To: Design
Subject: Kick-off, folding elliptical trainer with powered incline

Home users want a full-body, low-impact workout in a living room, and they want the floor back afterwards. We will build a folding elliptical trainer with a powered incline for them, 20,000 a year.

**In use**
- Users weigh up to 130 kg and may put all of it on one pedal. They may also pull on a fixed handlebar with 250 N.
- The stride is at least 400 mm, forward or backward, with moving handles that work the arms.
- The incline runs from level to at least 9 degrees and can be changed during exercise.
- Resistance is adjustable and absorbs at least 350 W at 60 strides (crank turns) a minute. It must be quiet enough for a living room.
- The tilt of each foot can be set by hand over at least 8 degrees.
- A tablet 130 to 165 mm high and a bottle 65 mm in diameter stay within reach.

**Room and handling**
- It takes up no more than 2.4 x 0.9 m of floor in use.
- It folds without tools and then takes clearly less floor. Two adults can put it away, lifting no more than 30 kg each.
- Aim for a total mass of 85 kg.

**Surroundings**
- It stands indoors in a dry room, on hard floor or carpet, and meets sweat and daily use.
- It plugs into an earthed 120 V, 60 Hz socket. All exposed metal of the main frame must be earthed.

**Our shop**
We are tube fabricators and plastics moulders. Our moulding tools open along one line and have no side cores. Every weld must be within reach of a torch in a jig.

# The design

**What one heavy foot does to the machine**

A 130 kg user puts 1,275 N on one pedal. I size for 1,440 N, which is 147 kg, and for a 300 N pull on a fixed bar. Both loads come back with every session, so welds matter more than yield.

At 60 rpm, 350 W is 56 Nm at the crank. The brake and its drive must hold that without slipping.

**An oval path without rails**

One layout puts the crank in front and runs the rear of each pedal arm on a roller. For a 400 mm stride and a 70 mm roller, that needs some 470 mm of exposed rail a side, which collects dirt and makes noise.

I put the crank behind and hang the front of each pedal arm from a swinging leg. Every joint is then a closed pivot. The crank radius is 228 mm, so the stride is about 456 mm. The leg carries on above its pivot as the moving handle.

The pedal arm is the main beam. With the load at mid-span, bending is 1,440 x 1,368 / 4 = 492 Nm. A 60 x 30 x 2.5 mm flat-oval tube on edge has a section modulus of about 4,580 mm³ and sees 108 MPa. A round 38 x 2.5 mm tube would see 212 MPa at every stride, too much beside welds. The arm is S355.

In the linkage, joints that turn fully get 6205 ball bearings. Joints that only swing get acetal bushings. Each crank arm has a key, a pinch bolt and an end screw, because the torque reverses. With 1,440 N on the heel end of a pedal, the pin takes 790 N downward and some 300 N sideways from the leaning leg, about 850 N in all, so the torque is at most 194 Nm. If the key carried it alone, its flank would see 15,500 N / (25 x 3 mm) = 207 MPa.

**Flywheel speed and a brake that doesn't touch**

A flywheel on the crankshaft would turn at only 60 rpm. Geared up nearly 8 to 1, the same wheel stores about 60 times the energy and carries the linkage through its dead centres. A 300 mm pulley drives a 38 mm one by a ribbed belt, with a flanged idler on the belt's back.

A friction pad would wear and squeal while it absorbed 350 W. I use magnets on a swinging shoe, 2 mm from an aluminium ring on the cast-iron flywheel. A small gear motor swings the shoe away to reduce the drag.

**Raising the front by 280 mm**

With the front raised, its wheels stand about 1.75 m ahead of the rear feet, so 9 degrees needs 1.75 m x tan 9° = 277 mm of lift. A jack straight under the front would need all of that as stroke, and its screw would take the side load of every stride.

Instead, a lift frame swings on an axle through the main beam, and an actuator with 250 mm of stroke pushes it down. The wheels then drop about 320 mm, which gives 10.3 degrees. The actuator only pushes. Two arms and a closed tie between them take the rocking. The actuator's screw locks itself, so the incline holds without power.

**A mast that folds but doesn't rock**

The upright is a 100 x 50 x 2.5 mm flat oval, hinged close to the pedal arms' front pivots so that the legs can fold with it. It folds back through 65 degrees.

A plain pin through the upright would need clearance, and the user would feel it at the handles. A knob screw draws the upright's rounded nose into a right-angled vee, which also centres it sideways. A 300 N pull at 1.14 m above the hinge puts 2,280 N in that screw, 150 mm above the hinge. Two 5 mm cheeks, boxed by two webs, carry this into the beam. A latch catches the upright before it can drop.

**Feet, tablet and bottle**

Each pedal tilts on a hinge bolt. A sprung pin drops into one of three holes 4.75 degrees apart. The spring pushes with 12 to 22 N, from 0.72 N/mm and 16 to 31 mm of compression.

A sprung jaw holds the tablet. The bottle stands in a cup behind the upright.

**Twenty thousand a year from tube, sheet and two-part moulds**

- **Frame.** Straight members are sawn from stock tube, and curved ones are bent and then drilled. Plates, saddles and forks are blanked and folded. After welding, the frame parts are powder coated.
- **Turned parts.** Shafts and bearing hubs are turned. Hub seats are bored after welding, so that heat can't pull them out of round.
- **Covers.** These are moulded with 2.5 to 3 mm walls and one degree of draft. With no side cores, most covers round tubes are split into halves and screw wells run along the pull. A few cross holes are drilled. The side shields round the mains parts are flame-retardant PP; the other covers are ABS.
- **Bought parts.** Bearings, belt, idler, actuator, brake motor, 24 V supply, mains inlet, touch screen and fasteners are standard items.

**Order of assembly**

1. Weld and coat the frames, then fit the rear stabilizer.
2. Hang the belt round the flywheel and fit both, then the idler, brake and electrics.
3. Fit the crankshaft, cranks and pulley, and tension the belt.
4. Hinge the upright and connect its earth lead; fit the latch, knob and actuator.
5. Close the housings and fit the crank discs.
6. Hang the lift frame, connect its earth lead and fit the front stabilizer.
7. Fit the legs with their pedal arms, then the leg covers, handles, tray, remaining covers and console.

**Check against the brief**

- **130 kg on one pedal:** missed as modelled, by the fork welds; to be tested once they are changed. At 1,440 N, calculation gives 108 MPa in the pedal arm, 86 MPa in the fork web, 78 MPa in the crank pin and 207 MPa at the key. That leaves the rest of the load path and the welds. Those of the forks are the ones to watch, at an estimated 126 MPa a stride. No fillet weld bears that for years, so the forks need thicker plate and longer seams, sized for fatigue. The joint covers must widen with them, and the front housing draw in to stay a finger's 25 mm away.
- **250 N on a fixed bar:** missed as modelled, by the cheek seam; to be tested once it is changed. At 300 N, calculation gives 73 MPa in the bar and 31 MPa in the upright beside the knob hole. That leaves the welded joints. The seam of the front cheeks is the weak spot, at an estimated 125 MPa a stride. It would crack in time too, so the cheeks must run further back along the beam, by a length still to be worked out.
- **Stride of 400 mm:** met, about 456 mm, forward or backward, as the drive has no freewheel.
- **Incline of 9 degrees:** met on a hard floor, 0 to 10.3 degrees; missed on carpet as modelled, by the levelling feet. The actuator's push is estimated at 2,060 N of its rated 4,000 N. That leaves room to change the incline during exercise, which is to be tested under a heavy user. The rear wheels clear a hard floor by only 1.7 mm at the top; on carpet they may touch, which is to be tested. The front stands on wheels too, so the machine could then roll under its user: the levelling feet at the rear need thicker soles, by as much as that test shows.
- **350 W at 60 rpm:** to be tested. I estimate 407 W, although the thin magnet yoke saturates and costs about a fifth of the drag. That power pulls the belt with about 427 N, and at best it only just grips. Its tension, its wrap on the 38 mm pulley and the rating of its five ribs have to be worked out before release; if they fall short, it needs more ribs or more wrap.
- **Quiet running:** to be tested.
- **Foot tilt of 8 degrees:** met, 9.5 degrees in three positions.
- **Tablet and bottle:** met. The jaw opens from 116 to 186 mm, and the cup is 71 mm wide at its narrow end.
- **Floor of 2.4 x 0.9 m:** met, 2.07 m long with the tablet jaw shut, 2.12 m with it open, and 808 mm wide.
- **Folding and storing:** it folds without tools, once the cranks are set near upright, and stands on its rear end. The floor it then takes is to be measured. At 105 kg and about 2 m tall it could topple onto a child, so the box must hold a clip-on strap and a wall eye, each rated for 2,000 N, about twice the machine's weight. Neither is in the model yet. The strap goes round the lifting handle, which is then at the top, and the eye into a stud or masonry. It is clipped on before anyone lets go.
- **30 kg each for two adults:** to be tested. I estimate 51 kg at the lifting handle, so it is no job for one person.
- **Mass of 85 kg:** missed, at an estimated 105 kg. The steel lift frame and the stiff front tower are part of the price of a powered incline and a folding mast. I see no cheap way to save 20 kg, so I ask the buyer whether 105 kg will do.
- **Supply and earthing:** to be tested. The inlet suits 120 V and the welded frame has an earth stud. The upright and the lift frame turn in plastic bushings, which would leave them unearthed, so each has a flexible earth lead across its pivot to the frame. Continuity is tested on every machine.
- **Sweat and daily use:** to be tested. Covers shield the electronics, but the housings are not sealed.
- **20,000 a year:** the processes suit it. The three bearing hubs still have to be bored from both sides, which costs labour.
- **Moulds and torch access:** split covers meet the first, though the rubber grips need a loose core. Torch access is to be tested in the jigs.

The model below doesn't have the open changes yet. I hold its release for the fork and cheek seams, the joint covers and front housing, the soles of the levelling feet, the belt's grip and the wall strap, and for the buyer's answer on the mass.

design.py (build123d, millimetres) builds the pieces and their assembly, and ends with product, the parts list, where each made piece names the folder of its shop programs. Its other words: bodies: what moves as one, the first standing still; joins: how the copies of a body hold; joints: a tree, each at 0 in the pose drawn; stops: copies that meet at the end of a range; loops: pins that close a linkage; couples: gears, screws, belts and cables; springs: their two ends; cables: drawn only; order: each copy with the way it comes from, and how far; show: about six seconds of the product at work; carries: the load of its use; yearly: how many are made in a year; spec: the ratings, loads, sizes and flows of such a product. Part 1 of 4:

FILE: design.py
"""Folding rear-drive elliptical trainer with powered incline."""
from collections import defaultdict, namedtuple
from contextlib import contextmanager
from functools import cache
from math import acos, atan2, copysign, cos, degrees, hypot, radians, tan

from build123d import *


# Places are given in the side view: X forward from the rear stabilizer, Y up from the floor, Z to the user's right.
SIDE = Location(Plane.XZ)
FORE, AFT, UP, DOWN, RIGHT, LEFT = (Vector(v) for v in ((1, 0, 0), (-1, 0, 0), (0, 1, 0), (0, -1, 0), (0, 0, 1), (0, 0, -1)))
HANDS = (1, -1)  # right, left
Drilled = namedtuple("Drilled", "at along d depth tap ream", defaults=(0, False))  # tap: depth of the thread
PITCH = {3: 0.5, 4: 0.7, 6: 1, 8: 1.25, 10: 1.5}
PLATE, DRAFT, WALL, SHIELD_WALL = 4, 1, 2.5, 3
PILOT, SCREW_HOLE, WELL_D, WELL_FLOOR, BOSS_D = 3.5, 4.6, 9.5, 2.5, 8  # for 4.2 mm tapping screws


def oblong(w, h, r, x=0, y=0):
    """Corners (x, y, radius) of a rounded rectangle."""
    return [(x + i * w / 2, y + k * h / 2, r) for i, k in ((-1, -1), (1, -1), (1, 1), (-1, 1))]


def both_sides(corners):
    """Corners right of the Y axis, from below, and their mirror images."""
    return corners + [(-x, y, r) for x, y, r in corners[::-1] if x]


def point(place, *at):
    return (place * Pos(*at)).position


def aim(at, z, x=None):
    """A place with its Z along z, and its X as near to x as it can be."""
    z = Vector(z).normalized()
    return Location(Plane(origin=at, x_dir=x and Vector(x) - z * z.dot(Vector(x)), z_dir=z))


def flat(v):
    return v.X, v.Y


def heading(v):
    return degrees(atan2(v.Y, v.X))


def toward(a, b, length):
    return Vector(a) + (Vector(b) - Vector(a)).normalized() * length


def corner(a, b, from_a, from_b):
    """The angle at a, between b and a third point that lies so far from each."""
    base = (b - a).length
    return degrees(acos((base ** 2 + from_a ** 2 - from_b ** 2) / (2 * base * from_a)))


def sided(v, hand):
    x, y, z = v
    return Vector(x, y, z * hand)


def out(hand, z=0):
    """A place z out from the middle, facing out."""
    return Pos(0, 0, hand * z) * Rot(X=90 - 90 * hand)


def across(x, y, d, half, z=0, tap=False):
    """A hole right through along Z."""
    return Drilled((x, y, z + half), LEFT, d, 2 * half + 0.4 * d + 5, tap and 2 * half + 3)


def under(place, d, depth, tap=0):
    """A hole from a place down its Z."""
    return Drilled(place.position, point(place, 0, 0, -1) - place.position, d, depth, tap)


def nut_holes(seats, thread=4):
    """Holes for rivet nuts, which give a thin wall its thread."""
    return [under(seat * Pos(0, 0, 1), 1.5 * thread, 12) for seat in seats]


# Stock sections
BIG_OVAL = dict(type="box", w=100, h=50, wall=2.5, r=25)
ARM_OVAL = dict(type="box", w=60, h=30, wall=2.5, r=15)
BEAM_TUBE = dict(type="box", w=70, h=70, wall=3, r=8)
POST_TUBE = dict(type="box", w=30, h=50, wall=3, r=5)
STRUT_TUBE = dict(type="box", w=25, h=25, wall=2, r=3)
LIFT_TUBE = dict(type="box", w=40, h=40, wall=2.5, r=6)
TIE_TUBE = dict(type="box", w=20, h=40, wall=2.5, r=4)
LEG_TUBE = dict(type="tube", d=38, wall=2.5)
HANDLE_TUBE = dict(type="tube", d=32, wall=1.8)
CARRY_TUBE = dict(type="tube", d=22, wall=2)
SPACER_TUBE = dict(type="tube", d=32, wall=3.2)
SLEEVE_TUBE = dict(type="tube", d=35, wall=4.9)
PIVOT_TUBE = dict(type="tube", d=60, wall=4.5)
LEG_HUB_TUBE = dict(type="tube", d=68, wall=8.5)  # its wall carries the handle's moment round to the leg
HINGE_TUBE = dict(type="tube", d=20, wall=4.8)
WHEEL_TUBE = dict(type="tube", d=14, wall=1.8)
CRUSH_TUBE = dict(type="tube", d=16, wall=2)
AXLE_BAR, STUB_BAR, STOP_BAR, PEDAL_BAR = (dict(type="round", d=d) for d in (25, 28, 16, 22))
CRANK_BAR = dict(type="rect", w=50, h=25)
OVAL_X, OVAL_R, BEAM_HALF = BIG_OVAL["w"] / 2, BIG_OVAL["r"], BEAM_TUBE["w"] / 2
CHEEK_FACE, LEG_R, SLEEVE_D = BEAM_HALF + PLATE, LEG_TUBE["d"] / 2, SLEEVE_TUBE["d"]
CRUSH_FACE = OVAL_X + 4  # a screw through an oval tube bears on a sleeve that is welded in

# A bored hub takes two 6205 bearings, a plain pivot tube two bushings
BIG_BEARING, SMALL_BEARING = (25, 52, 15), (10, 26, 8)  # 6205 and 6000: bore, outside, width
HUB_D, HUB_BORE, HUB_HALF = PIVOT_TUBE["d"], 48, 32.5
JOURNAL, BIG_SEAT, SMALL_SEAT = 25.01, 51.99, 25.99  # k5 on the crankshaft, K7 and N7 in the housings
PIN_JOURNAL, SMALL_JOURNAL = 24.99, 9.99  # g6: the pedal arms and the flywheel's bearings slide on by hand
BUSH_FLANGE, PIVOT_HALF, WASHER_T = 2.2, 35, 2.5
SEAT_PLAY, DRAW = 0.25, 0.5  # under an outer ring, and between a shaft's end and the washer that clamps what is on it
AXLE_GAP = 0.2  # at each end of an axle that goes between two plates; its screws draw them in


def end_holes(start, end, d=10, depth=29, tap=22):
    return [Drilled((0, 0, end), LEFT, d, depth, tap), Drilled((0, 0, start), RIGHT, d, depth, tap)]


# Stabilizers, each with its wheels toward +X
STAB_Y, FRONT_X, REAR_HALF, FRONT_HALF = 40, 1845, 400, 350
REAR_BOLT, FRONT_BOLT, LEVELLER_X, LEVELLER_Z, SMALL_FOOT_Z = 70, 178, 0, 362, 372
LEVELLER_R = 12.5  # on an incline a levelling foot stands on its rear edge, which a small sole keeps near the stem
# The rear wheels stay clear at full incline, and carry the machine when its front is lifted by 15 to 50 degrees
WHEEL_X, WHEEL_INSET, WHEEL_WIDE, REAR_WHEEL_D, FRONT_WHEEL_D = 27, 75, 30, 70, 80
SLOT_ROOT, SLOT_WIDE, NUT_T = -16, 40, 8
WHEEL_CHEEK = [(SLOT_ROOT, -OVAL_R, 2), (OVAL_X, -OVAL_R, OVAL_R - 0.5), (OVAL_X, OVAL_R, OVAL_R - 0.5), (SLOT_ROOT, OVAL_R, 2)]
CARRY_LEAN, CARRY_X, CARRY_HALF, CARRY_HIGH, CARRY_SUNK, CARRY_R = 47, 9, 145, 85, 16, 40  # the front housing passes the bar at 25 mm
CARRY = Pos(CARRY_X, OVAL_R) * Rot(Z=-CARRY_LEAN)
CARRY_PATH = [(0, -CARRY_SUNK, CARRY_HALF), (0, CARRY_HIGH, CARRY_HALF), (0, CARRY_HIGH, -CARRY_HALF), (0, -CARRY_SUNK, -CARRY_HALF)]
REAR_STAB_NUTS = [aim((OVAL_X, 0, s * SMALL_FOOT_Z), FORE) for s in HANDS]
REAR_STAB_HOLES = nut_holes(REAR_STAB_NUTS) + [h for s in HANDS for h in (Drilled((OVAL_X, 0, s * REAR_BOLT), AFT, CRUSH_TUBE["d"], 112),
                                                                          Drilled((LEVELLER_X, -OVAL_R, s * LEVELLER_Z), UP, 11, 10))]
FRONT_STAB_HOLES = [h for s in HANDS for h in (Drilled((OVAL_X, 0, s * FRONT_BOLT), AFT, CRUSH_TUBE["d"], 112),
                                               under(CARRY * aim((0, 14, s * CARRY_HALF), UP), CARRY_TUBE["d"], 40))]
# A channel is given by its inside width, its thickness, the corners of a leg below the web's top, and holes (x, y, d) in the legs and the web
Channel = namedtuple("Channel", "inside t leg right_holes left_holes web_holes", defaults=((), (), ()))
SADDLE = Channel(51.2, PLATE, [(-200, -42, 5), (200, -42, 5)], web_holes=[(s * z, 0, 11) for s in HANDS for z in (REAR_BOLT, FRONT_BOLT)])
SADDLE_BACK, SADDLE_TOP = OVAL_X + PLATE, STAB_Y + SADDLE.inside / 2 + PLATE
GUSSET = [(SADDLE_BACK, 36, 2), (150, 48, 8), (150, 100, 8), (104, 100, 6), (98, 226, 12), (72, 226, 12), (56, 100, 6), (34, 100, 8),
          (34, SADDLE_TOP, 2), (SADDLE_BACK, SADDLE_TOP, 2 * PLATE)]  # its horn carries a side shield
GUSSET_EAR, PLATE_EAR, STRUT_EAR = (85, 214), (512, 236), 271.5  # where the side shields are screwed on behind the discs
GUSSET_HOLES, PLATE_EAR_HOLES = ([across(*ear, 4, 2, 2, tap=True)] for ear in (GUSSET_EAR, PLATE_EAR))

# Drive
BEAM_Y, BEAM_END = 75, 1610
BEAM_TOP = BEAM_Y + BEAM_HALF
CRANK, CRANK_R, CRANK_POSE = Vector(291, 374), 228, 84
HUB_SEAT, CRANK_ENDS, SHAFT_COLLAR = HUB_HALF - BIG_BEARING[2], (-36, 246), 32
CRANK_IN = HUB_HALF + 2 * HUB_SEAT
CRANK_OUT = CRANK_IN + CRANK_BAR["h"]
SHAFT_HALF = CRANK_OUT - DRAW
KEY_W, KEY_H, KEY_LONG, KEY_DEEP, KEYWAY_TO = 8, 7, 25, 4, 15.8  # DIN 6885 key on a 25 mm shaft
PIN_D, PIN_SPIGOT, SPIDER_SCREWS, ARM_SCREW = 30, 20, (40, 105), 160
SLIT, CRANK_MID = 3, CRANK_BAR["h"] / 2  # a bolt across its slit tail clamps the arm on the shaft
PINCH = aim((-21, CRANK_BAR["w"] / 2, CRANK_MID), UP)
CRANK_HOLES = [under(PINCH, 10.5, 58), Drilled((0, 0, CRANK_BAR["h"]), LEFT, BIG_BEARING[0], 37, ream=True), across(CRANK_R, 0, PIN_SPIGOT, CRANK_MID, CRANK_MID),
               *[across(x, 0, 8, CRANK_MID, CRANK_MID, tap=True) for x in SPIDER_SCREWS], Drilled((ARM_SCREW, 0, CRANK_BAR["h"]), LEFT, 4, 20, 16)]
# A four-armed spider on each crank arm carries the disc, and the left one the pulley
SPIDER_T, SPIDER_ANGLES = 5, range(45, 360, 90)
DISC_SCREWS, PULLEY_SCREWS, DISC_RESTS = ([flat(Vector(r, 0).rotate(Axis.Z, angle)) for angle in SPIDER_ANGLES] for r in (70, 100, 166))
SPIDER = [(40, -18, 6), (122, -18, 16), (122, 18, 16), (40, 18, 6),
          *[(*flat(Vector(x, y).rotate(Axis.Z, angle)), r) for angle in SPIDER_ANGLES for x, y, r in ((176, -11, 10), (176, 11, 10), (22, 22, 25))][:-1]]
SPIDER_CUTS = [(0, 0, 33), *[(x, 0, 8.5) for x in SPIDER_SCREWS]]
SPIDER_HOLES = [across(x, y, d, SPIDER_T / 2, SPIDER_T / 2, tap=True) for d, spots in ((4, DISC_SCREWS), (6, PULLEY_SCREWS)) for x, y in spots]
PULLEY_R, PULLEY_BACK, PULLEY_WIDE, PULLEY_FLANGE, PULLEY_RIBS, SENSOR_R = 150, -40, 22, 3, 18, 110
BELT_Z, BELT_T, RIBS, RIB_HIGH = -27, 3.5, 5, 1.8
RIB_PITCH, RIB_ANGLE, GROOVE_DEEP, GROOVE_FLOOR = 2.34, 40, 2.2, 0.4  # PJ profile, ISO 9982
RIB_Z = [BELT_Z + (k - (RIBS - 1) / 2) * RIB_PITCH for k in range(RIBS)]
IDLER, IDLER_LEAN, IDLER_SCREWS, IDLER_SLOT = Vector(404, 230), -45, (45, 90), 5  # the lock screw, then the pivot screw
IDLER_ARM = Pos(IDLER) * Rot(Z=IDLER_LEAN)
IDLER_BLANK, IDLER_CUTS = oblong(122, 36, 16, IDLER_SCREWS[0]), [(0, 0, 10.2), (IDLER_SCREWS[0], 0, 11, IDLER_SLOT, 90), (IDLER_SCREWS[1], 0, 10.5)]
IDLER_D, IDLER_TREAD, IDLER_FLANGE, IDLER_HUB = 35, 15, 42, 2 * (CHEEK_FACE + BELT_Z)  # its flanges guide the belt onto the pulley
FLY, FLY_R, IRON_R, FLY_RIM, FLY_FACES, FLY_WEB = Vector(455, 235), 120, 117, 95, (-9, 23), (1, 13)
FLY_ENDS, FLY_HUB, FLY_BORE, SMALL_R, FLY_COLLAR = (-34, 31), 22, 20, 19, 14
FLY_MID, RING_BORE = sum(FLY_WEB) / 2, 2 * IRON_R - 0.1
RING_PINS = [Rot(Z=angle) * aim((FLY_R, 0, FLY_MID), FORE) for angle in range(0, 360, 90)]  # they hold the brake ring when heat slackens its fit
RING_HOLES = [under(pin, 4, 16) for pin in RING_PINS]
FLY_AXLE_HALF = BEAM_HALF - AXLE_GAP
FLY_AXLE_HOLES = end_holes(-FLY_AXLE_HALF, FLY_AXLE_HALF, 6, 14, 10)
SHOE_PIVOT, SHOE_BOSS, CAM, CAM_R = Vector(555, 340), 40, Vector(360, 361), 11
MAGNET_R, MAGNET_T, MAGNET_ARC, MAGNET_PITCH, MAGNETS_AT = FLY_R + 2, 3, 14, 15, 105
YOKE_R, YOKE_T, YOKE_ARC, MAGNET_WIDE = MAGNET_R + MAGNET_T, 3, 65, 30
SHOE_WEB = [(-122, 84, 10), (116, 90, 14), (116, 120, 14), (30, 162, 80), (-60, 162, 80), (-122, 130, 14)]
MOTOR_EARS = [(10, 30), (10, -30)]
BOARD, BOARD_SIZE, BOARD_T, BOARD_LIFT = Vector(457, 160), (100, 70), 1.6, 5
BOARD_HOLES = [(i * 45, k * 30) for i in HANDS for k in HANDS]
PLUGS = {"supply": (-43, -12), "reed": (-43, 12), "brake": (-20, 29), "lift": (8, -28), "console": (44, -8)}
MOTOR_PLATE = [(395, 82, 6), (515, 82, 6), (572, 325, 20), (572, 360, 15), (400, 402, 20), (328, 402, 12), (328, 325, 20)]
MOTOR_PLATE_CUTS = [(FLY.X, FLY.Y, 6.2), (CAM.X, CAM.Y, 34)]
MOTOR_PLATE_HOLES = [across(SHOE_PIVOT.X, SHOE_PIVOT.Y, 6.1, 2, 2), *[across(CAM.X + x, CAM.Y + y, 4, 2, 2, tap=True) for x, y in MOTOR_EARS],
                     *[across(BOARD.X + x, BOARD.Y + y, 3, 2, 2, tap=True) for x, y in BOARD_HOLES], *PLATE_EAR_HOLES]
IDLER_PLATE = [(395, 82, 6), (515, 82, 6), (528, 252, 12), (438, 252, 12), (430, 213, 20), (404, 187, 15)]
IDLER_PLATE_CUTS = [(FLY.X, FLY.Y, 6.2), *[(*flat(point(IDLER_ARM, x, 0)), 10.5) for x in IDLER_SCREWS]]
REED_Y, REED_EAR, SUPPLY_X, SUPPLY_EARS = CRANK.Y - SENSOR_R, -14, 172, [(-72, 0), (72, 0)]
EARTH_X, HARNESS_X, HARNESS_D = 75, 560, 20
POST_FOOT, POST_FOOT_T, POST_FOOT_CUTS = oblong(70, 66, 5), 8, [(0, 0, 10)]  # it takes the rocking of the post into the side walls of the beam
POST_NUTS = [Pos(0, REED_Y + REED_EAR) * out(-1, POST_TUBE["w"] / 2)]
POST_HOLES = [across(0, CRANK.Y, HUB_D, 15), *nut_holes(POST_NUTS)]
STORE, STRUT_FOOT = Vector(-7, 515), Vector(CRANK.X - 25, 310)
STORE_SCREWS = [(i * 40, k * 30) for i in HANDS for k in HANDS]
STORE_PLATE, STORE_PLATE_HOLES = oblong(104, 80, 6), [across(x, y, 4, 2, 2, tap=True) for x, y in STORE_SCREWS]
STRUT = STORE + FORE * PLATE - STRUT_FOOT
STRUT_MITRE = 180 - heading(STRUT)
STRUT_NUTS = [aim((0, s * STRUT_TUBE["h"] / 2, STRUT_EAR), UP * s) for s in HANDS]
STRUT_HOLES = nut_holes(STRUT_NUTS)

# Upright: it leans forward from its hinge, and curves back to the cross axle
HINGE, AXLE, LOW_LEAN, TOP_LEAN, UPRIGHT_R = Vector(1655, 320), Vector(1730, 1008), 17, 12, 1000
LOW, TOP = Pos(HINGE) * Rot(Z=-LOW_LEAN), Pos(AXLE) * Rot(Z=TOP_LEAN)
KNEE = Axis(HINGE, UP.rotate(Axis.Z, -LOW_LEAN)).intersect(Axis(AXLE, UP.rotate(Axis.Z, TOP_LEAN)))
BOW = LOW * Pos(-UPRIGHT_R, (KNEE - HINGE).length - UPRIGHT_R * tan(radians(LOW_LEAN + TOP_LEAN) / 2))
TAIL, HEAD, KNOB_Y, STOP_Y, FOLD, LATCH_LIFT = 62, 208, 150, -46, 65, 20
KNOB = LOW * aim((-CRUSH_FACE, KNOB_Y, 0), AFT)
TAIL_PLATE, TAIL_T, TAIL_CUTS = oblong(94.7, 44.7, 22.3), 3, [(-24, 0, HARNESS_D)]  # inside the upright, where it meets the fold stop
UPRIGHT_PATH = [point(LOW, 0, -TAIL) - HINGE, KNEE - HINGE, point(TOP, 0, HEAD) - HINGE]
TRAY = BOW * Rot(Z=LOW_LEAN + 1) * Pos(UPRIGHT_R, 0)
TRAY_DEEP, TRAY_NOTCH = 72, -50.2
TRAY_HOUSING = TRAY * Rot(Z=DRAFT) * Pos(0, TRAY_DEEP / 2) * Rot(X=90)
TRAY_SCREWS = [Pos(TRAY_NOTCH - WALL, 0) * Rot(Y=-DRAFT) * aim((0, 0, z), AFT, RIGHT) for z in (58, 14)]
COLLAR_SCREWS, AXLE_COVER_SCREW, FUNNEL_SCREWS = [(15, 55), (15, 180)], 35, (85, 135)
LATCH_PIVOT, CATCH, FOLD_STOP = Vector(1734, 528), Vector(1782, 468), point(LOW * Rot(Z=FOLD), OVAL_X + STOP_BAR["d"] / 2, STOP_Y)
# The latch has its X toward the catch rod; its hook is undercut, so that a pull shuts it, and a slot in its tail stops it both ways
ON_LATCH, HOOK = Pos(LATCH_PIVOT) * Rot(Z=heading(CATCH - LATCH_PIVOT)), (CATCH - LATCH_PIVOT).length + STOP_BAR["d"] / 2 + 3
LATCH = [(40, 33, 0), (-38, 22, 10), (-38, -12, 10), (12, -12, 12), (55, 9, 20), (HOOK, 9, 2), (HOOK - 1, -7, 2), (HOOK + 5, -7, 2), (HOOK + 24, 12, 3), (HOOK + 15, 33, 10), (70, 33, 0)]
LATCH_T, LATCH_TAB, LATCH_TAIL = 3, 42, 26
LATCH_CUTS = [(0, 0, 8.3), (*flat(Vector(-LATCH_TAIL * cos(radians(LATCH_LIFT / 2)), 0).rotate(Axis.Z, -LATCH_LIFT / 2)), 9, 4, 90 - LATCH_LIFT / 2)]
LATCH_NUTS = [ON_LATCH * Pos(x, 0) * out(-1, OVAL_R) for x in (0, -LATCH_TAIL)]
KNOB_PLATE_X, KNOB_PLATE_HIGH, KNOB_PLATE_T, KNOB_PLATE_CUTS = OVAL_X + 1, 44, 8, [(0, 0, 11)]
KNOB_PLATE = oblong(2 * BEAM_HALF, KNOB_PLATE_HIGH, 4)
VEE = OVAL_X - OVAL_R + hypot(OVAL_R, OVAL_R)  # the knob draws the upright's nose into a right-angled vee, which holds it sideways
CRADLE = both_sides([(0, VEE, 6), (VEE - 36, 36, 2), (BEAM_HALF, 36, 2), (BEAM_HALF, 72, 4)])
CROSS_D = 32  # the cross axle is welded into the upright
UPRIGHT_NUTS = [*[LOW * Pos(p) * out(s, OVAL_R) for p in COLLAR_SCREWS for s in HANDS], *[TRAY_HOUSING * screw * Pos(0, 0, -3) for screw in TRAY_SCREWS],
                *[TOP * aim((s * (OVAL_X - 0.2), y, 0), FORE * s) for y, s in [(AXLE_COVER_SCREW, 1), *[(y, s) for y in FUNNEL_SCREWS for s in HANDS]]]]
UPRIGHT_HOLES = [h._replace(at=Vector(h.at) - HINGE) for h in (
    across(HINGE.X, HINGE.Y, HUB_D, OVAL_R), across(AXLE.X, AXLE.Y, CROSS_D, OVAL_R), under(KNOB, CRUSH_TUBE["d"], 116), *nut_holes(UPRIGHT_NUTS), *nut_holes(LATCH_NUTS, 6))]

# Lift frame, about its axle
LIFT, LIFT_Z, LIFT_R = Vector(1334, BEAM_Y), FRONT_BOLT, 1200  # the front stabilizer's screws go into the ends of the arms
LIFT_PATH = [Vector(FRONT_X - SADDLE_BACK, STAB_Y) - LIFT, Vector(1580, STAB_Y) - LIFT, Vector()]
SET_SCREWS = [aim((0, -AXLE_BAR["d"] / 2 - 8, s * 125), DOWN) for s in HANDS]  # they clamp the axle at both ends of its sleeve
SET_SCREW_HOLES = [under(screw, 8, 20, 14) for screw in SET_SCREWS]
RAM_TOP, RAM_EYE, RAM_STROKE, LUG_Z = Vector(1783, 422), Vector(1735, 25), 250, 11  # 400 between the eyes when drawn in
RAM_LONG = (RAM_TOP - RAM_EYE).length
LIFT_SWING = corner(LIFT, RAM_TOP, (RAM_EYE - LIFT).length, RAM_LONG + RAM_STROKE) - (RAM_TOP - LIFT).get_angle(RAM_EYE - LIFT)
# A tie, seam welded to the back of the saddle, carries the lugs, and takes the ram's twist and the rocking of each stride from arm to arm
TIE_X, TIE_HALF = FRONT_X - SADDLE_BACK - TIE_TUBE["w"] / 2, LIFT_Z - LIFT_TUBE["w"] / 2
# A flexible earth lead leaves the front housing beside the lift sleeve, and ends on the inner face of the right arm
LIFT_LEAD, LIFT_EARTH = LIFT + Vector(18, -10), aim(LIFT + toward((0, 0, 0), LIFT_PATH[1], 70) + RIGHT * TIE_HALF, LEFT, -LIFT_PATH[1])
LUG_LONG = TIE_X - TIE_TUBE["w"] / 2 - RAM_EYE.X

LUG = [(-15, -15, 12), (LUG_LONG, -5, 2), (LUG_LONG, 35, 2), (-15, 12, 12)]
LUG_CUTS = [(0, 0, 10.5)]
CHEEK = [(1470, 48, 6), (1630, 48, 30), (1815, 380, 25), (1800, 481, 12), (1748, 478, 10), (1711, 356, 15), (1618, 358, 25), (1612, 280, 40), (1470, 125, 20)]
CHEEK_CUTS, CHEEK_T = [(HINGE.X, HINGE.Y, 10.5), (RAM_TOP.X, RAM_TOP.Y, 10.5)], 5
TOWER_FACE = BEAM_HALF + CHEEK_T
# Two webs tie the cheeks against the upright's rocking: one from the fold stop to the cradle, one across the beam's mouth, where the harness passes
WEB_T, WEB_CUTS = 3, [(0, 0, HARNESS_D)]
WEB_FOOT = point(LOW.inverse(), *FOLD_STOP) + Vector(-WEB_T / 2, STOP_BAR["d"] / 2)
WEB_HIGH = KNOB_Y - KNOB_PLATE_HIGH / 2 - KNOB_PLATE_T - WEB_FOOT.Y
WEB = oblong(2 * BEAM_HALF, WEB_HIGH, 3)

# Stride linkage: the pedal arm about its rear hub, the leg about its top hub
ARM_Z, ARM_PATH, ARM_R = 165, [Vector(), Vector(1120, 0), Vector(1368, 144)], 600
LEG_Z, LEG_LONG, LEG_BEND, FORK_EYE = 145, 687, 1000, (-27, -58)

FORK_PLACE = Pos(0, -LEG_LONG) * Rot(Z=-10) * Pos(-FORK_EYE[0], -FORK_EYE[1])
LEG_PATH = [Vector(0, 0, LEG_Z), point(FORK_PLACE, 0, 295, ARM_Z), point(FORK_PLACE, 0, 0, ARM_Z)]
FORK_HALF = PIVOT_HALF + 0.4  # the screws draw the fork onto its axle, and leave the pedal arm's bushings 1 mm of end play
FORK = Channel(2 * FORK_HALF, PLATE, [(-24, -16, 10), (-52, -76, 15), (-8, -80, 18), (24, -30, 10)], [(*FORK_EYE, 10.5)], [(*FORK_EYE, 10.5)])
LEG_COVER = aim((0, 0, 0), sided(LEG_PATH[1], 0).rotate(Axis.Z, -90), RIGHT)  # X along the axle, Y up the leg, Z rearward
LEG_SCREW, JOINT_SCREW = toward(*LEG_PATH[:2], 65), 14
LEG_HOLES = [across(0, 0, LEG_HUB_TUBE["d"], 24, LEG_Z), across(*flat(point(FORK_PLACE, 0, JOINT_SCREW)), 5, LEG_R, ARM_Z),
             under(Pos(LEG_SCREW) * LEG_COVER * Pos(0, 0, LEG_R), 5, 44)]
HANDLE_LINE, HANDLE_R, GRIP_HEAD = [Vector(0, 0, LEG_Z), Vector(-273, 292, 288), Vector(-114, 627, 233)], 130, 40
HANDLE_PATH = [toward(*HANDLE_LINE[:2], 46), HANDLE_LINE[1], toward(*HANDLE_LINE[:0:-1], GRIP_HEAD)]
STUB, STUB_START, STUB_LONG, STUB_SCREWS = aim(HANDLE_LINE[0], HANDLE_LINE[1] - HANDLE_LINE[0], RIGHT), 15, 135, (80, 115)
STUB_AXLE = (STUB.inverse() * Pos(0, 0, LEG_Z + 1)).position  # the hub's axis as the stub sees it
STUB_HOLES = [Drilled(STUB_AXLE * 35, -STUB_AXLE, LEG_HUB_TUBE["d"], 90), *[Drilled((14, 0, z), AFT, 8, 36, 31) for z in STUB_SCREWS]]
LEAD_D, LEAD_Z = 6, STUB_LONG + 5  # holes for the grips' leads; like the screw holes, they lie in the flank that a push or pull doesn't stress
CONE_TOP, CONE_NECK = 160, 23
CONE_SCREW = aim((-CONE_NECK - 0.1, 0, CONE_TOP - 5), AFT)
CONE_NUTS, HANDLE_LEAD = [aim((-15.7, 0, CONE_SCREW.position.Z), AFT)], aim((-16, 0, LEAD_Z), AFT)
HANDLE_HOLES = [*[under(STUB * aim((16, 0, z), FORE), 9, 9) for z in STUB_SCREWS], under(STUB * HANDLE_LEAD, LEAD_D, 9), *nut_holes([STUB * seat for seat in CONE_NUTS])]
BRACKET_HALF = OVAL_R + 0.18
BAR_ROOT, BAR_R, BAR_LINE = point(TOP, 0, 186), 55, [Vector(0, 0, BRACKET_HALF + 3), Vector(0, 0, 136), Vector(-296, -30, 136), Vector(-113, 267, 128)]
BAR_PATH = [*BAR_LINE[:3], toward(*BAR_LINE[:1:-1], GRIP_HEAD)]
GRIP_LONG, PULSE_LONG, GRIP_R = 225, 165, 19.5
BAR_LEAD, PULSE_LEAD = Vector(0, 16, 45), 90
BAR_HOLES = [Drilled(BAR_LEAD, DOWN, LEAD_D, 9), under(aim(toward(*BAR_PATH[:1:-1], PULSE_LEAD), BAR_PATH[3] - BAR_PATH[2], AFT) * aim((16, 0, 0), FORE), LEAD_D, 38)]

# Pedal, about its hinge
PEDAL_HINGE, PEDAL_IN, HINGE_HALF, PEDAL_STEP = Vector(940, 43), 60, 60, 4.75
PEDAL_DECK, INDEX_X, INDEX_Y, INDEX_STROKE = 19, -235, -38, 15
PEDAL_SCREWS, PAD_STUDS = [(x, s * 42) for x in (-255, 10) for s in HANDS], [(x, s * 35) for x in (-200, -30) for s in HANDS]
PEDAL_PLATE = Channel(2 * HINGE_HALF + 0.4, 3, [(-285, -22, 4), (-45, -22, 20), (-12, -29, 10), (12, -29, 10), (45, -18, 6)], [(0, -PEDAL_DECK, 10.4)], [(0, -PEDAL_DECK, 10.4)],
                      [(x, z, SCREW_HOLE) for x, z in PEDAL_SCREWS])
GUIDE_X, GUIDE_DROP = INDEX_X - 27, PEDAL_DECK - PEDAL_PLATE.t - INDEX_Y
GUIDE = Channel(44, 3, [(-15, -GUIDE_DROP - 14, 10), (15, -GUIDE_DROP - 14, 10)], [(0, -GUIDE_DROP, 12.5)], [(0, -GUIDE_DROP, 8.5)])
INDEX_PIN = [(6, -15, 0), (8, 0, 3 + INDEX_STROKE), (9.5, 3 + INDEX_STROKE, 37), (12, 37, 65)]  # d, from, to
INDEX_CHAMFER, SPRING_D, SPRING_WIRE, SPRING_COILS, SPRING_FITTED, SPRING_FREE = 0.8, 12.5, 1, 9, 34, 50
BRACKET_T, ARM_HALF = 6, ARM_OVAL["h"] / 2
# Beside each bracket a stub runs through both walls of the arm, where it doesn't bend, and takes the pedal's overhang; it is ground flush outside
PEDAL_STUBS, PEDAL_STUB_LONG = (PEDAL_HINGE.X - (BRACKET_T + PEDAL_BAR["d"]) / 2, PEDAL_HINGE.X + INDEX_X + PLATE + PEDAL_BAR["d"] / 2), 65
ARM_HOLES = [*[across(p.X, p.Y, HUB_D, ARM_HALF) for p in ARM_PATH[::2]], *[across(x, 0, PEDAL_BAR["d"], ARM_HALF) for x in PEDAL_STUBS]]
HINGE_BRACKET = [(-15, -15, 3), (-15, PEDAL_HINGE.Y - 10, 3), (-118, PEDAL_HINGE.Y - 10, 3), (-118, 12, 6)]
INDEX_PLATE = [(-15, -15, 2), (-15, 20, 3), (-42, 57, 6), (-78, 57, 8), (-78, -15, 8)]
INDEX_CUTS = [(-PEDAL_IN, PEDAL_HINGE.Y + INDEX_Y / cos(radians(k * PEDAL_STEP)) - (INDEX_X + 2) * tan(radians(k * PEDAL_STEP)), 13.2) for k in range(3)]
PEDAL = [(-322, -76, 42), (-115, -89, 400), (82, -80, 45), (82, 80, 45), (-115, 89, 400), (-322, 76, 42)]
PEDAL_HIGH, PEDAL_LEAN, PEDAL_FLOOR, PEDAL_RIM, TREADS, TREAD_PITCH = 41, 13, 15, 12, 11, 32  # the rim rises to the inner side

# Rear housing; wells are (x, y, height of the seat)
REAR = [(24, 24, 24), (765, 24, 24), (790, 100, 40), (622, 205, 15), (507, 756, 294), (-2, 586, 25), (-8, 380, 800)]
WING = [(14, 24, 12), (120, 24, 12), (100, 100, 14), (18, 100, 14)]
FLARE_ROWS = [(70, 300, 106), (105, 185, 102), (140, 122, 97), (180, 92, 92)]  # out from the middle, front edge, top
REAR_WIDE, REAR_EDGE, WING_WIDE, DISC_R, DISC_Z = 100, 20, 210, 265, 97
REAR_WELLS = [(x, 60, BEAM_HALF) for x in (417, 700)]
REAR_EARS = [(*flat(toward(STRUT_FOOT, STRUT_FOOT + STRUT, STRUT_EAR)), STRUT_TUBE["h"] / 2), (*GUSSET_EAR, CHEEK_FACE), (*PLATE_EAR, CHEEK_FACE)]
# The top shield lifts off with the discs in place: behind, its pegs stand in grommets; in front, two screws go in from outside
SEAM, SEAM_PEG, SEAM_SCREW, SEAM_Z = Pos(20, 593.5) * Rot(Z=-31.5), 18, 668, 76  # along the seam, and to the side
PEG_D, PEG_HOLE, TOP_WELLS = 6, 9, [(SEAM_SCREW, s * SEAM_Z, 0) for s in HANDS]
SEAM_FACE, SHELF_T = SEAM * Pos(0, 0, REAR_WIDE) * Rot(X=-0.6 * DRAFT), 3
SHELF_HOLES = [under(SEAM * aim((u, 0, SEAM_Z), UP), d, 9) for u, d in ((SEAM_PEG, PEG_HOLE), (SEAM_SCREW, 6))]
INLET = Pos(REAR[0][:2]) * Rot(Z=heading(Vector(REAR[-1][:2]) - Vector(REAR[0][:2])) - 90) * Rot(Y=DRAFT - 90) * Pos(26, 118)
INLET_EARS, INLET_BODY = [(0, -20), (0, 20)], (47, 27.4)  # IEC 60320 C14 module with switch and fuse
AIR_SLOTS = range(380, 540, 30)  # under the flywheel, whose heat leaves round the discs
INLET_HOLES = [under(INLET * Pos(x, y), SCREW_HOLE, 8) for x, y in INLET_EARS]
SPIDER_FACE = CRANK_OUT + SPIDER_T - DISC_Z
DISC_WELLS = [(ARM_SCREW, 0, CRANK_OUT - DISC_Z), *[(x, y, SPIDER_FACE) for x, y in DISC_SCREWS]]
BAND, BAND_HIGH = [(-280, -65, 10), (280, -122, 10), (280, 122, 10), (-280, 65, 10)], 20
INSERT, INSERT_PEGS = [(-228, -45, 8), (150, -84, 8), (190, 0, 150), (150, 84, 8), (-228, 45, 8)], [(-190, 0), (125, -58), (125, 58)]  # pegs in grommets
STORE_WELLS, STORE_WRAP = [(x, y, 0) for x, y in STORE_SCREWS], 58
STORE_CHEEK = [(-48, 1, 0), (-46, -26, 6), (8, -STORE_WRAP - 0.01, 0), (46, -STORE_WRAP - 0.01, 0), (48, 1, 0)]  # of the storage foot, which wraps round the housing

# Front housing; its barrel is kept a finger's 25 mm from the joint covers that pass it
FRONT = [(1190, 22, 36), (1765, 22, 28), (1790, 76, 20), (1885, 76, 28), (1827, 492, 28), (1738, 492, 28), (1640, 168, 190), (1190, 140, 36)]
SPINE, RIDGE = [(1400, 100, 12), (1700, 100, 12), (1700, 310, 12), (1620, 310, 12), (1400, 140, 12)], [(1365, 100, 12), (1690, 100, 12), (1690, 325, 12), (1608, 325, 12), (1365, 132, 12)]
FRONT_WIDE, FRONT_EDGE, BARREL_R, BARREL_WIDE, VENTS = 88, 25, 67.5, 91.5, [(1700 + 35 * k, 104 + 36 * k) for k in range(3)]
SCOOP, SCOOP_DEEP = [(1325, 215, 10), (1430, 96, 70), (1590, 215, 10)], 10
FRONT_WELLS = [(1245, BEAM_Y, BEAM_HALF), (1566, BEAM_Y, TOWER_FACE), (1778, 345, TOWER_FACE)]
UPRIGHT_SLOT = [(1612, 272, 0), (1700, 272, 0), (1772, 450, 0), (1850, 450, 0), (1850, 520, 0), (1450, 520, 0), (1450, 413, 0)]
TIE_NOTCH = oblong(TIE_TUBE["w"] + 14, 50, 0, TIE_X, STAB_Y)  # the lift frame's tie rises into it
CHEEK_HOLES = [across(x, y, 4, CHEEK_T / 2, CHEEK_T / 2, tap=True) for x, y, _ in FRONT_WELLS[1:]]
BEAM_NUTS = [*[Pos(x, y - BEAM_Y) * out(s, z) for x, y, z in REAR_WELLS + FRONT_WELLS[:1] for s in HANDS], *[aim((SUPPLY_X + x, BEAM_HALF, 0), UP) for x, _ in SUPPLY_EARS]]
BEAM_HOLES = [across(LIFT.X, 0, SLEEVE_D, BEAM_HALF), across(FRONT_WELLS[1][0], 0, 6, BEAM_HALF), Drilled((HARNESS_X, BEAM_HALF, 0), DOWN, HARNESS_D, 14), *nut_holes(BEAM_NUTS)]

# Covers of the upright, legs and joints
COLLAR_WELLS = [(x, y, OVAL_R) for x, y in COLLAR_SCREWS]
AXLE_COVER_BOSSES = [(s * 48, 38, 0) for s in HANDS]
AXLE_COVER_WELLS, FUNNEL_WELLS = [(0, AXLE_COVER_SCREW, OVAL_X), *AXLE_COVER_BOSSES], [(0, y, OVAL_X) for y in FUNNEL_SCREWS]
FUNNEL_ROWS = [(62, 38, 62, 30), (190, 80, 84, 32), (325, 120, 92, 34)]  # y, half width, depth, radius
AXLE_COVER_R, LEG_COVER_ENDS = 50, (99, 205)
LEG_COVER_WELLS = [(LEG_SCREW.Z, -hypot(LEG_SCREW.X, LEG_SCREW.Y), LEG_R)]
JOINT_COVER, JOINT_WELLS = [(-72, -102, 40), (14, -102, 38), (40, -30, 60), (38, 8, 16), (-38, 8, 16), (-72, -48, 40)], [(0, JOINT_SCREW, LEG_R)]
TRAY_RIM = [(-150, -50, 48), (-5, -50, 9), (-5, -26, 9), (TRAY_NOTCH, -26, 25.5), (TRAY_NOTCH, 26, 25.5), (-5, 26, 9), (-5, 50, 9), (-150, 50, 48)]
CUP_X, CUP_D, CUP_DEEP = -100, 74, 55
TRAY_HOLES = [under(screw * Pos(0, 0, -WALL) * Rot(X=180), SCREW_HOLE, 7) for screw in TRAY_SCREWS]

# Console: X to the right, Y up its face, Z toward the user from the seam of its shells
CONSOLE_TILT, FACE_HIGH, BACK_DEEP = 47, 22, 40
CONSOLE = Pos(1557, 1219) * Rot(Z=CONSOLE_TILT) * aim((0, -FACE_HIGH, 0), UP, RIGHT)
CONSOLE_RIM = both_sides([(112, 0, 16), (196, 240, 30), (186, 440, 16), (0, 450, 500)])
SCREEN_Y, SCREEN_SIZE, FAN_Y, SPEAKER_Y, EAR_Z, GRILLE_PITCH = 362, (157, 89), 193, 80, 10, 6
UNIT_EARS = {"Screen": (98, SCREEN_Y), "Fan": (98, FAN_Y), "Speaker": (70, SPEAKER_Y)}
CONSOLE_WELLS = [(s * x, y, 0) for x, y in ((88, 35), (160, 250), (155, 410)) for s in HANDS]
HOLDER_WELLS, CONSOLE_SCREWS = [(s * 36, 466, 0) for s in HANDS], [(s * 12, y) for y in (95, 170) for s in HANDS]
CONSOLE_LEAD, JACK = 130, Pos(105, 178, FACE_HIGH)
BACK_RIBS = [*[oblong(2.2, 450, 0, s * x, 225) for x in (18, 42, 66) for s in HANDS], *[oblong(170, 2.2, 0, s * 103, y) for y in (80, 112, 152, 186) for s in HANDS]]
CONSOLE_BRACKET = Channel(2 * BRACKET_HALF, 3, [(58, -20, 5), (25, -78, 10), (78, -112, 10), (190, -22, 6)], web_holes=[(CONSOLE_LEAD, 0, HARNESS_D)])
CONSOLE_BRACKET_NUTS = [aim((y, 0, x), UP) for x, y in CONSOLE_SCREWS]
CONSOLE_BRACKET_HOLES = nut_holes(CONSOLE_BRACKET_NUTS)

# Tablet holder: a spring draws the upper jaw down
LEDGE_Y, HOLDER_TOP, HOLDER_WIDE, HOLDER_HIGH, JAW_WIDE, JAW_TRAVEL = 498, 614, 156, 22, 164, 70
SLIDE_FOOT, SLIDE_WIDE, SLIDE_PLAY, LIP_Z = 491, 116, 0.25, 38
SLIDE_HIGH = HOLDER_HIGH - WALL - 2 * SLIDE_PLAY
HOLDER_SCREWS = [(s * 68, y) for y in (512, 600) for s in HANDS]
JAW_SPRING_D, JAW_SPRING_WIRE, JAW_SPRING_COILS, JAW_SPRING_FITTED, JAW_SPRING_FREE = 10.4, 0.8, 30, 110, 140
JAW_SPRING = aim((0, SLIDE_FOOT + WALL + 0.2, 5.5), UP, RIGHT)


# Shapes that many pieces share
def outline(corners, inset=0):
    """The face within corners (x, y, radius), which run anticlockwise, drawn in by inset."""
    spots, rounds = [Vector(x, y) for x, y, _ in corners], []
    for before, spot, after, (_, _, r) in zip(spots[-1:] + spots, spots, spots[1:] + spots[:1], corners):
        a, b = (spot - before).normalized(), (after - spot).normalized()
        half = atan2(a.cross(b).Z, a.dot(b)) / 2
        inward, way = RIGHT.cross(a + b).normalized(), copysign(1, half)
        spot, r = spot + inward * inset / cos(half), r and max(r - way * inset, 0.5)
        rounds.append((spot - a * r * tan(abs(half)), spot + inward * way * r * (1 / cos(half) - 1), spot + b * r * tan(abs(half))))
    edges = []
    for last, arc in zip(rounds[-1:] + rounds, rounds):
        edges.append(Edge.make_line(last[2], arc[0]))
        if arc[0] != arc[2]:
            edges.append(Edge.make_three_point_arc(*arc))
    return Face(Wire(edges))


def slab(corners, high, edge=0, wall=0, inset=0, lean=0):
    """A drafted block on Z = 0 with a rounded top edge, its top rising along Y by lean; with wall, the room inside it."""
    lid = Plane((0, 0, high - wall), z_dir=RIGHT.rotate(Axis.X, lean))
    block = Solid.extrude_taper(outline(corners, wall + inset), (0, 0, high + 1 + 4 * lean), DRAFT).split(lid, Keep.BOTTOM)
    return block.fillet(max(edge - wall, 0.5), block.faces().sort_by(Axis.Z)[-1].edges()) if edge else block


def drum(r, high, edge, wall=0):
    body = Solid.make_cone(r - wall, r - wall - (high - wall) * tan(radians(DRAFT)), high - wall)
    return body.fillet(max(edge - wall, 0.5), body.edges().sort_by(Axis.Z)[-1:])


def flare(x, y, z, d, high=130):
    """A post that widens upward by its draft."""
    return Solid.make_cone(d / 2, d / 2 + high * tan(radians(DRAFT * 0.7)), high, Plane((x, y, z)))


def rod(at, along, d, long):
    return Solid.make_cylinder(d / 2, long, Plane(at, z_dir=along))


def block(x0, x1, y0, y1, z0, z1):
    return Solid.make_box(x1 - x0, y1 - y0, z1 - z0, Plane((x0, y0, z0)))


def horn(start, end, d0, d1):
    """The half of a cone, with its axis in Z = 0, that lies above that plane."""
    way = Vector(end) - Vector(start)
    return Solid.make_cone(d0 / 2, d1 / 2, way.length, Plane(start, RIGHT.cross(way), way), 180)


def trunk(rows, wall):
    """The half of a flowing column along Y, through rows (y, half width, depth, radius)."""
    faces = []
    for y, half, deep, r in rows:
        top = half - wall - deep * tan(radians(DRAFT))
        faces.append(Plane.XZ.offset(-y) * outline(both_sides([(half - wall, 0, 0), (top, deep - wall, r - wall)])))
    return Solid.make_loft([face.outer_wire() for face in faces])


def united(*solids):
    return solids[0].fuse(*solids[1:]).clean()


def other_half(piece):
    return piece.mirror(Plane.XY)


def section(stock):
    with BuildSketch() as cut:
        for inset, mode in ((0, Mode.ADD), (stock.get("wall"), Mode.SUBTRACT))[:1 + ("wall" in stock)]:
            if "d" in stock:
                Circle(stock["d"] / 2 - inset, mode=mode)
            elif "r" not in stock:
                Rectangle(stock["w"], stock["h"])
            elif 2 * stock["r"] == stock["h"]:
                SlotOverall(stock["w"] - 2 * inset, stock["h"] - 2 * inset, mode=mode)
            else:
                RectangleRounded(stock["w"] - 2 * inset, stock["h"] - 2 * inset, stock["r"] - inset, mode=mode)
    return cut.face()


def drill(holes):
    """Cuts holes in the piece that is being built: each to the drill's point, and its thread at full diameter."""
    for at, along, d, depth, tap, _ in holes:
        core = d - PITCH[d] if tap else d
        tip = core / 2 / tan(radians(59))
        add(rod(at, along, core, depth - tip), mode=Mode.SUBTRACT)
        add(Solid.make_cone(core / 2, 0, tip, Plane(Vector(at) + Vector(along) * (depth - tip), z_dir=along)), mode=Mode.SUBTRACT)
        if tap:
            add(rod(at, along, d, tap), mode=Mode.SUBTRACT)


def sawn(stock, start, end, holes=(), plane=Plane.XY):
    with BuildPart() as piece:
        extrude(plane.offset(start) * section(stock), end - start)
        drill(holes)
    return piece.part


def bent(stock, path, radius, holes=()):
    """A tube along path; the width of its section lies in the plane of its first bend."""
    a, b, c = (Vector(p) for p in path[:3])
    with BuildPart() as tube:
        with BuildLine() as line:
            FilletPolyline(*path, radius=radius)
        sweep(aim(a, b - a, c - b) * section(stock), line.line)
        drill(holes)
    return tube.part


def plate(corners, cuts=(), holes=(), t=PLATE):
    """A flat blank with punched holes (x, y, d) and slots (x, y, d, half length, angle)."""
    with BuildPart() as blank:
        with BuildSketch():
            add(outline(corners))
            for x, y, d, *slot in cuts:
                with Locations((x, y)):
                    if slot:
                        SlotCenterToCenter(2 * slot[0], d, rotation=slot[1], mode=Mode.SUBTRACT)
                    else:
                        Circle(d / 2, mode=Mode.SUBTRACT)
        extrude(amount=t)
        drill(holes)
    return blank.part


def leg_corners(u):
    """The outline of a channel's leg, up to where its bend starts."""
    return [(u.leg[0][0], -2 * u.t, 0), *u.leg, (u.leg[-1][0], -2 * u.t, 0)]


def channel(u, holes=()):
    """A plate bent to a U at a radius of its thickness: the web's top lies in Y = 0, the legs hang either side of Z = 0."""
    half, leg = u.inside / 2, leg_corners(u)
    with BuildPart() as piece:
        with BuildSketch(Plane.ZY.offset(-leg[0][0])):
            add(outline(both_sides([(half + u.t, -3 * u.t, 0), (half + u.t, 0, 2 * u.t)])))
            add(outline(both_sides([(half, -3 * u.t, 0), (half, -u.t, u.t)])), mode=Mode.SUBTRACT)
            split(bisect_by=Plane.ZX.offset(-2 * u.t))
        extrude(amount=leg[0][0] - leg[-1][0])
        add([Pos(0, 0, half) * plate(leg, u.right_holes, t=u.t), Pos(0, 0, -half - u.t) * plate(leg, u.left_holes, t=u.t)])
        drill([*holes, *[Drilled((x, 0, z), DOWN, d, u.t + d) for x, z, d in u.web_holes]])
    return piece.part


def turned(profile, holes=()):
    """A round piece about Z from corners (r, z) or (r, z, radius)."""
    with BuildPart() as piece:
        with BuildSketch(Plane.XZ):
            add(outline([(*p, 0)[:3] for p in profile]))
        revolve(axis=Axis.Z)
        drill(holes)
    return piece.part


def stepped(steps, chamfer=0.5):
    """The profile of a shaft from steps (d, from, to), chamfered at both ends."""
    side = [(d / 2, z) for d, *ends in steps for z in ends]
    (r0, z0), (r1, z1) = side[0], side[-1]
    return [(0, z0), (r0 - chamfer, z0), (r0, z0 + chamfer), *side[1:-1], (r1, z1 - chamfer), (r1 - chamfer, z1), (0, z1)]


def well_bores(wells):
    return [flare(x, y, seat + WELL_FLOOR, WELL_D) for x, y, seat in wells]

def shell(form, wall=WALL, wells=(), bosses=(), openings=(), ribs=(), holes=()):
    """A moulded cover, open toward -Z: form(0) less form(wall), with sunk wells for screw heads and bosses for their threads."""
    with BuildPart() as cover:
        add(form(0))
        add(form(wall), mode=Mode.SUBTRACT)
        within, room = form(wall / 2), form(wall)
        if any(z < 0 for *_, z in wells):
            within = within.fuse(block(-300, 300, -300, 300, -20, 0))
        for post in [*[flare(*w, WELL_D + 3.6) for w in wells], *[flare(*b, BOSS_D) for b in bosses], *ribs]:
            add(post & within)
        for cut in [*well_bores(wells), *[rod(w, RIGHT, SCREW_HOLE, 5) for w in wells], *[Solid.make_cone(PILOT / 2, PILOT / 2 - 0.4, 40, Plane(b)) & room for b in bosses], *openings]:
            add(cut, mode=Mode.SUBTRACT)
        drill(holes)
    return cover.part


# Main frame and stabilizers
def make_beam():
    return sawn(BEAM_TUBE, SADDLE_BACK, BEAM_END, BEAM_HOLES, Plane.YZ)


def make_post():
    return sawn(POST_TUBE, BEAM_TOP + POST_FOOT_T, CRANK.Y, POST_HOLES, Plane.ZX)


def make_post_foot():
    return plate(POST_FOOT, POST_FOOT_CUTS, t=POST_FOOT_T)

def make_strut():
    with BuildPart() as strut:
        add(sawn(STRUT_TUBE, -20, STRUT.length + 20, STRUT_HOLES))
        for z, keep in ((0, Keep.TOP), (STRUT.length, Keep.BOTTOM)):
            split(bisect_by=Plane((0, 0, z), z_dir=RIGHT.rotate(Axis.Y, -STRUT_MITRE)), keep=keep)
    return strut.part


HUB_FLOOR = HUB_SEAT - SEAT_PLAY
HUB_PROFILE = [(r, s * z) for s in (-1, 1) for r, z in [(HUB_BORE / 2, HUB_FLOOR), (BIG_SEAT / 2, HUB_FLOOR), (BIG_SEAT / 2, HUB_HALF - 0.5),
                                                        (BIG_SEAT / 2 + 0.5, HUB_HALF), (HUB_D / 2, HUB_HALF)][::-s]]


def make_hub():
    return turned(HUB_PROFILE)


PIVOT_BORE = 52
PIVOT_HOLES = [across(0, 0, PIVOT_BORE, HUB_HALF)]


def make_pivot_tube():
    return sawn(PIVOT_TUBE, -HUB_HALF, HUB_HALF, PIVOT_HOLES)


def make_leg_hub():
    return sawn(LEG_HUB_TUBE, -HUB_HALF, HUB_HALF, PIVOT_HOLES)


def make_saddle():
    return channel(SADDLE)


def make_gusset():
    return plate(GUSSET, holes=GUSSET_HOLES)


def make_storage_plate():
    return plate(STORE_PLATE, holes=STORE_PLATE_HOLES)


def make_motor_plate():
    return plate(MOTOR_PLATE, MOTOR_PLATE_CUTS, MOTOR_PLATE_HOLES)


def make_idler_plate():
    return plate(IDLER_PLATE, IDLER_PLATE_CUTS, PLATE_EAR_HOLES)


def make_idler_arm():
    return plate(IDLER_BLANK, IDLER_CUTS)


def make_cheek():
    return plate(CHEEK, CHEEK_CUTS, CHEEK_HOLES, CHEEK_T)


def make_tower_web():
    return plate(WEB, WEB_CUTS, t=WEB_T)


def make_knob_plate():
    return plate(KNOB_PLATE, KNOB_PLATE_CUTS, t=KNOB_PLATE_T)


def make_cradle():
    return plate(CRADLE, t=KNOB_PLATE_T)


def make_stop_rod():
    return sawn(STOP_BAR, -BEAM_HALF, BEAM_HALF)


def make_crush_sleeve():
    return sawn(CRUSH_TUBE, -OVAL_X - CRUSH_FACE, 0)


def stabilizer(half, holes):
    with BuildPart() as tube:
        add(sawn(BIG_OVAL, -half, half, holes))
        with Locations(*[(SLOT_ROOT, 0, s * (half - WHEEL_INSET)) for s in HANDS]):
            Box(2 * OVAL_X, 2 * OVAL_X, SLOT_WIDE, align=(Align.MIN, Align.CENTER, Align.CENTER), mode=Mode.SUBTRACT)
    return tube.part


def make_rear_stabilizer():
    return stabilizer(REAR_HALF, REAR_STAB_HOLES)


def make_front_stabilizer():
    return stabilizer(FRONT_HALF, FRONT_STAB_HOLES)


WHEEL_CHEEK_CUTS = [(WHEEL_X, 0, 10.2)]


def make_wheel_cheek():
    return plate(WHEEL_CHEEK, WHEEL_CHEEK_CUTS)


def make_lifting_handle():
    return bent(CARRY_TUBE, CARRY_PATH, CARRY_R)


def wheel(d):
    r, half, bore = d / 2, WHEEL_WIDE / 2, WHEEL_TUBE["d"] / 2 + 0.15
    with BuildPart() as piece:
        add(turned([(bore, 0), (r, 0), (r - 0.25, half, 1.5), (r - 3.3, half), (r - 3.6, 1.6, 1), (bore + 3.3, 1.6, 1), (bore + 3, half + 0.6), (bore + 0.15, half + 0.6)]))
        mirror(about=Plane.XY)
    return piece.part


def make_wheel_sleeve():
    return sawn(WHEEL_TUBE, PLATE - SLOT_WIDE / 2, SLOT_WIDE / 2 - PLATE)


def make_rear_wheel():
    return wheel(REAR_WHEEL_D)


def make_front_wheel():
    return wheel(FRONT_WHEEL_D)


CAP_RIM, CAP_LIP, CAP_DEEP = oblong(2 * OVAL_X, 2 * OVAL_R, OVAL_R - 0.05), 4, 14


def end_cap_form(wall):
    return slab(CAP_RIM, CAP_LIP + CAP_DEEP, 3, wall, BIG_OVAL["wall"] - 0.7)


def make_end_cap():
    with BuildPart() as cap:
        add([end_cap_form(0), slab(CAP_RIM, CAP_LIP, inset=-0.5)])
        add(end_cap_form(WALL), mode=Mode.SUBTRACT)
    return cap.part


SMALL_FOOT_BASE, SMALL_FOOT_WELLS = 12, [(0, 0, OVAL_R - 12)]


def small_foot_form():
    with BuildPart() as foot:
        add(slab(oblong(42, 48, 6), 30, 3))
        split(bisect_by=Plane((0, 6, 30), z_dir=(0, 1, 1)), keep=Keep.BOTTOM)  # bevelled below, so that the wheels reach the floor first
        with Locations((0, -12, 30)):
            Cylinder(2, 50, rotation=(0, 90, 0), mode=Mode.SUBTRACT)
        with Locations(*[(s * 10, 0, 30) for s in HANDS]):
            Cylinder(2, 60, rotation=(90, 0, 0), mode=Mode.SUBTRACT)
    return foot.part


def make_small_storage_foot():
    with BuildPart() as foot:
        add(small_foot_form())
        add([rod((-30, 0, -SMALL_FOOT_BASE), FORE, 2 * OVAL_R, 60), rod((0, 0, 0), RIGHT, SCREW_HOLE, 20), *well_bores(SMALL_FOOT_WELLS)], mode=Mode.SUBTRACT)
    return foot.part


# Pivots and lift frame
def make_lift_sleeve():
    return sawn(SLEEVE_TUBE, PIVOT_HALF - LIFT_Z, LIFT_Z - PIVOT_HALF, SET_SCREW_HOLES)


def axle(half):
    return sawn(AXLE_BAR, -half, half, end_holes(-half, half))


def make_lift_axle():
    return axle(LIFT_Z + PIVOT_HALF)


CROSS_SHOULDER, CROSS_HALF = LEG_Z - PIVOT_HALF, LEG_Z + PIVOT_HALF
CROSS_STEPS = [(AXLE_BAR["d"], -CROSS_HALF, -CROSS_SHOULDER), (CROSS_D, -CROSS_SHOULDER, CROSS_SHOULDER), (AXLE_BAR["d"], CROSS_SHOULDER, CROSS_HALF)]


def make_cross_axle():
    return turned(stepped(CROSS_STEPS), end_holes(-CROSS_HALF, CROSS_HALF))


def make_short_axle():
    return axle(PIVOT_HALF - AXLE_GAP)


def make_fork_axle():
    return axle(FORK_HALF - AXLE_GAP)


BUSH_CRUSH, BUSH_RIM, BUSH_TOP = 0.3, 58, BUSH_FLANGE + 14
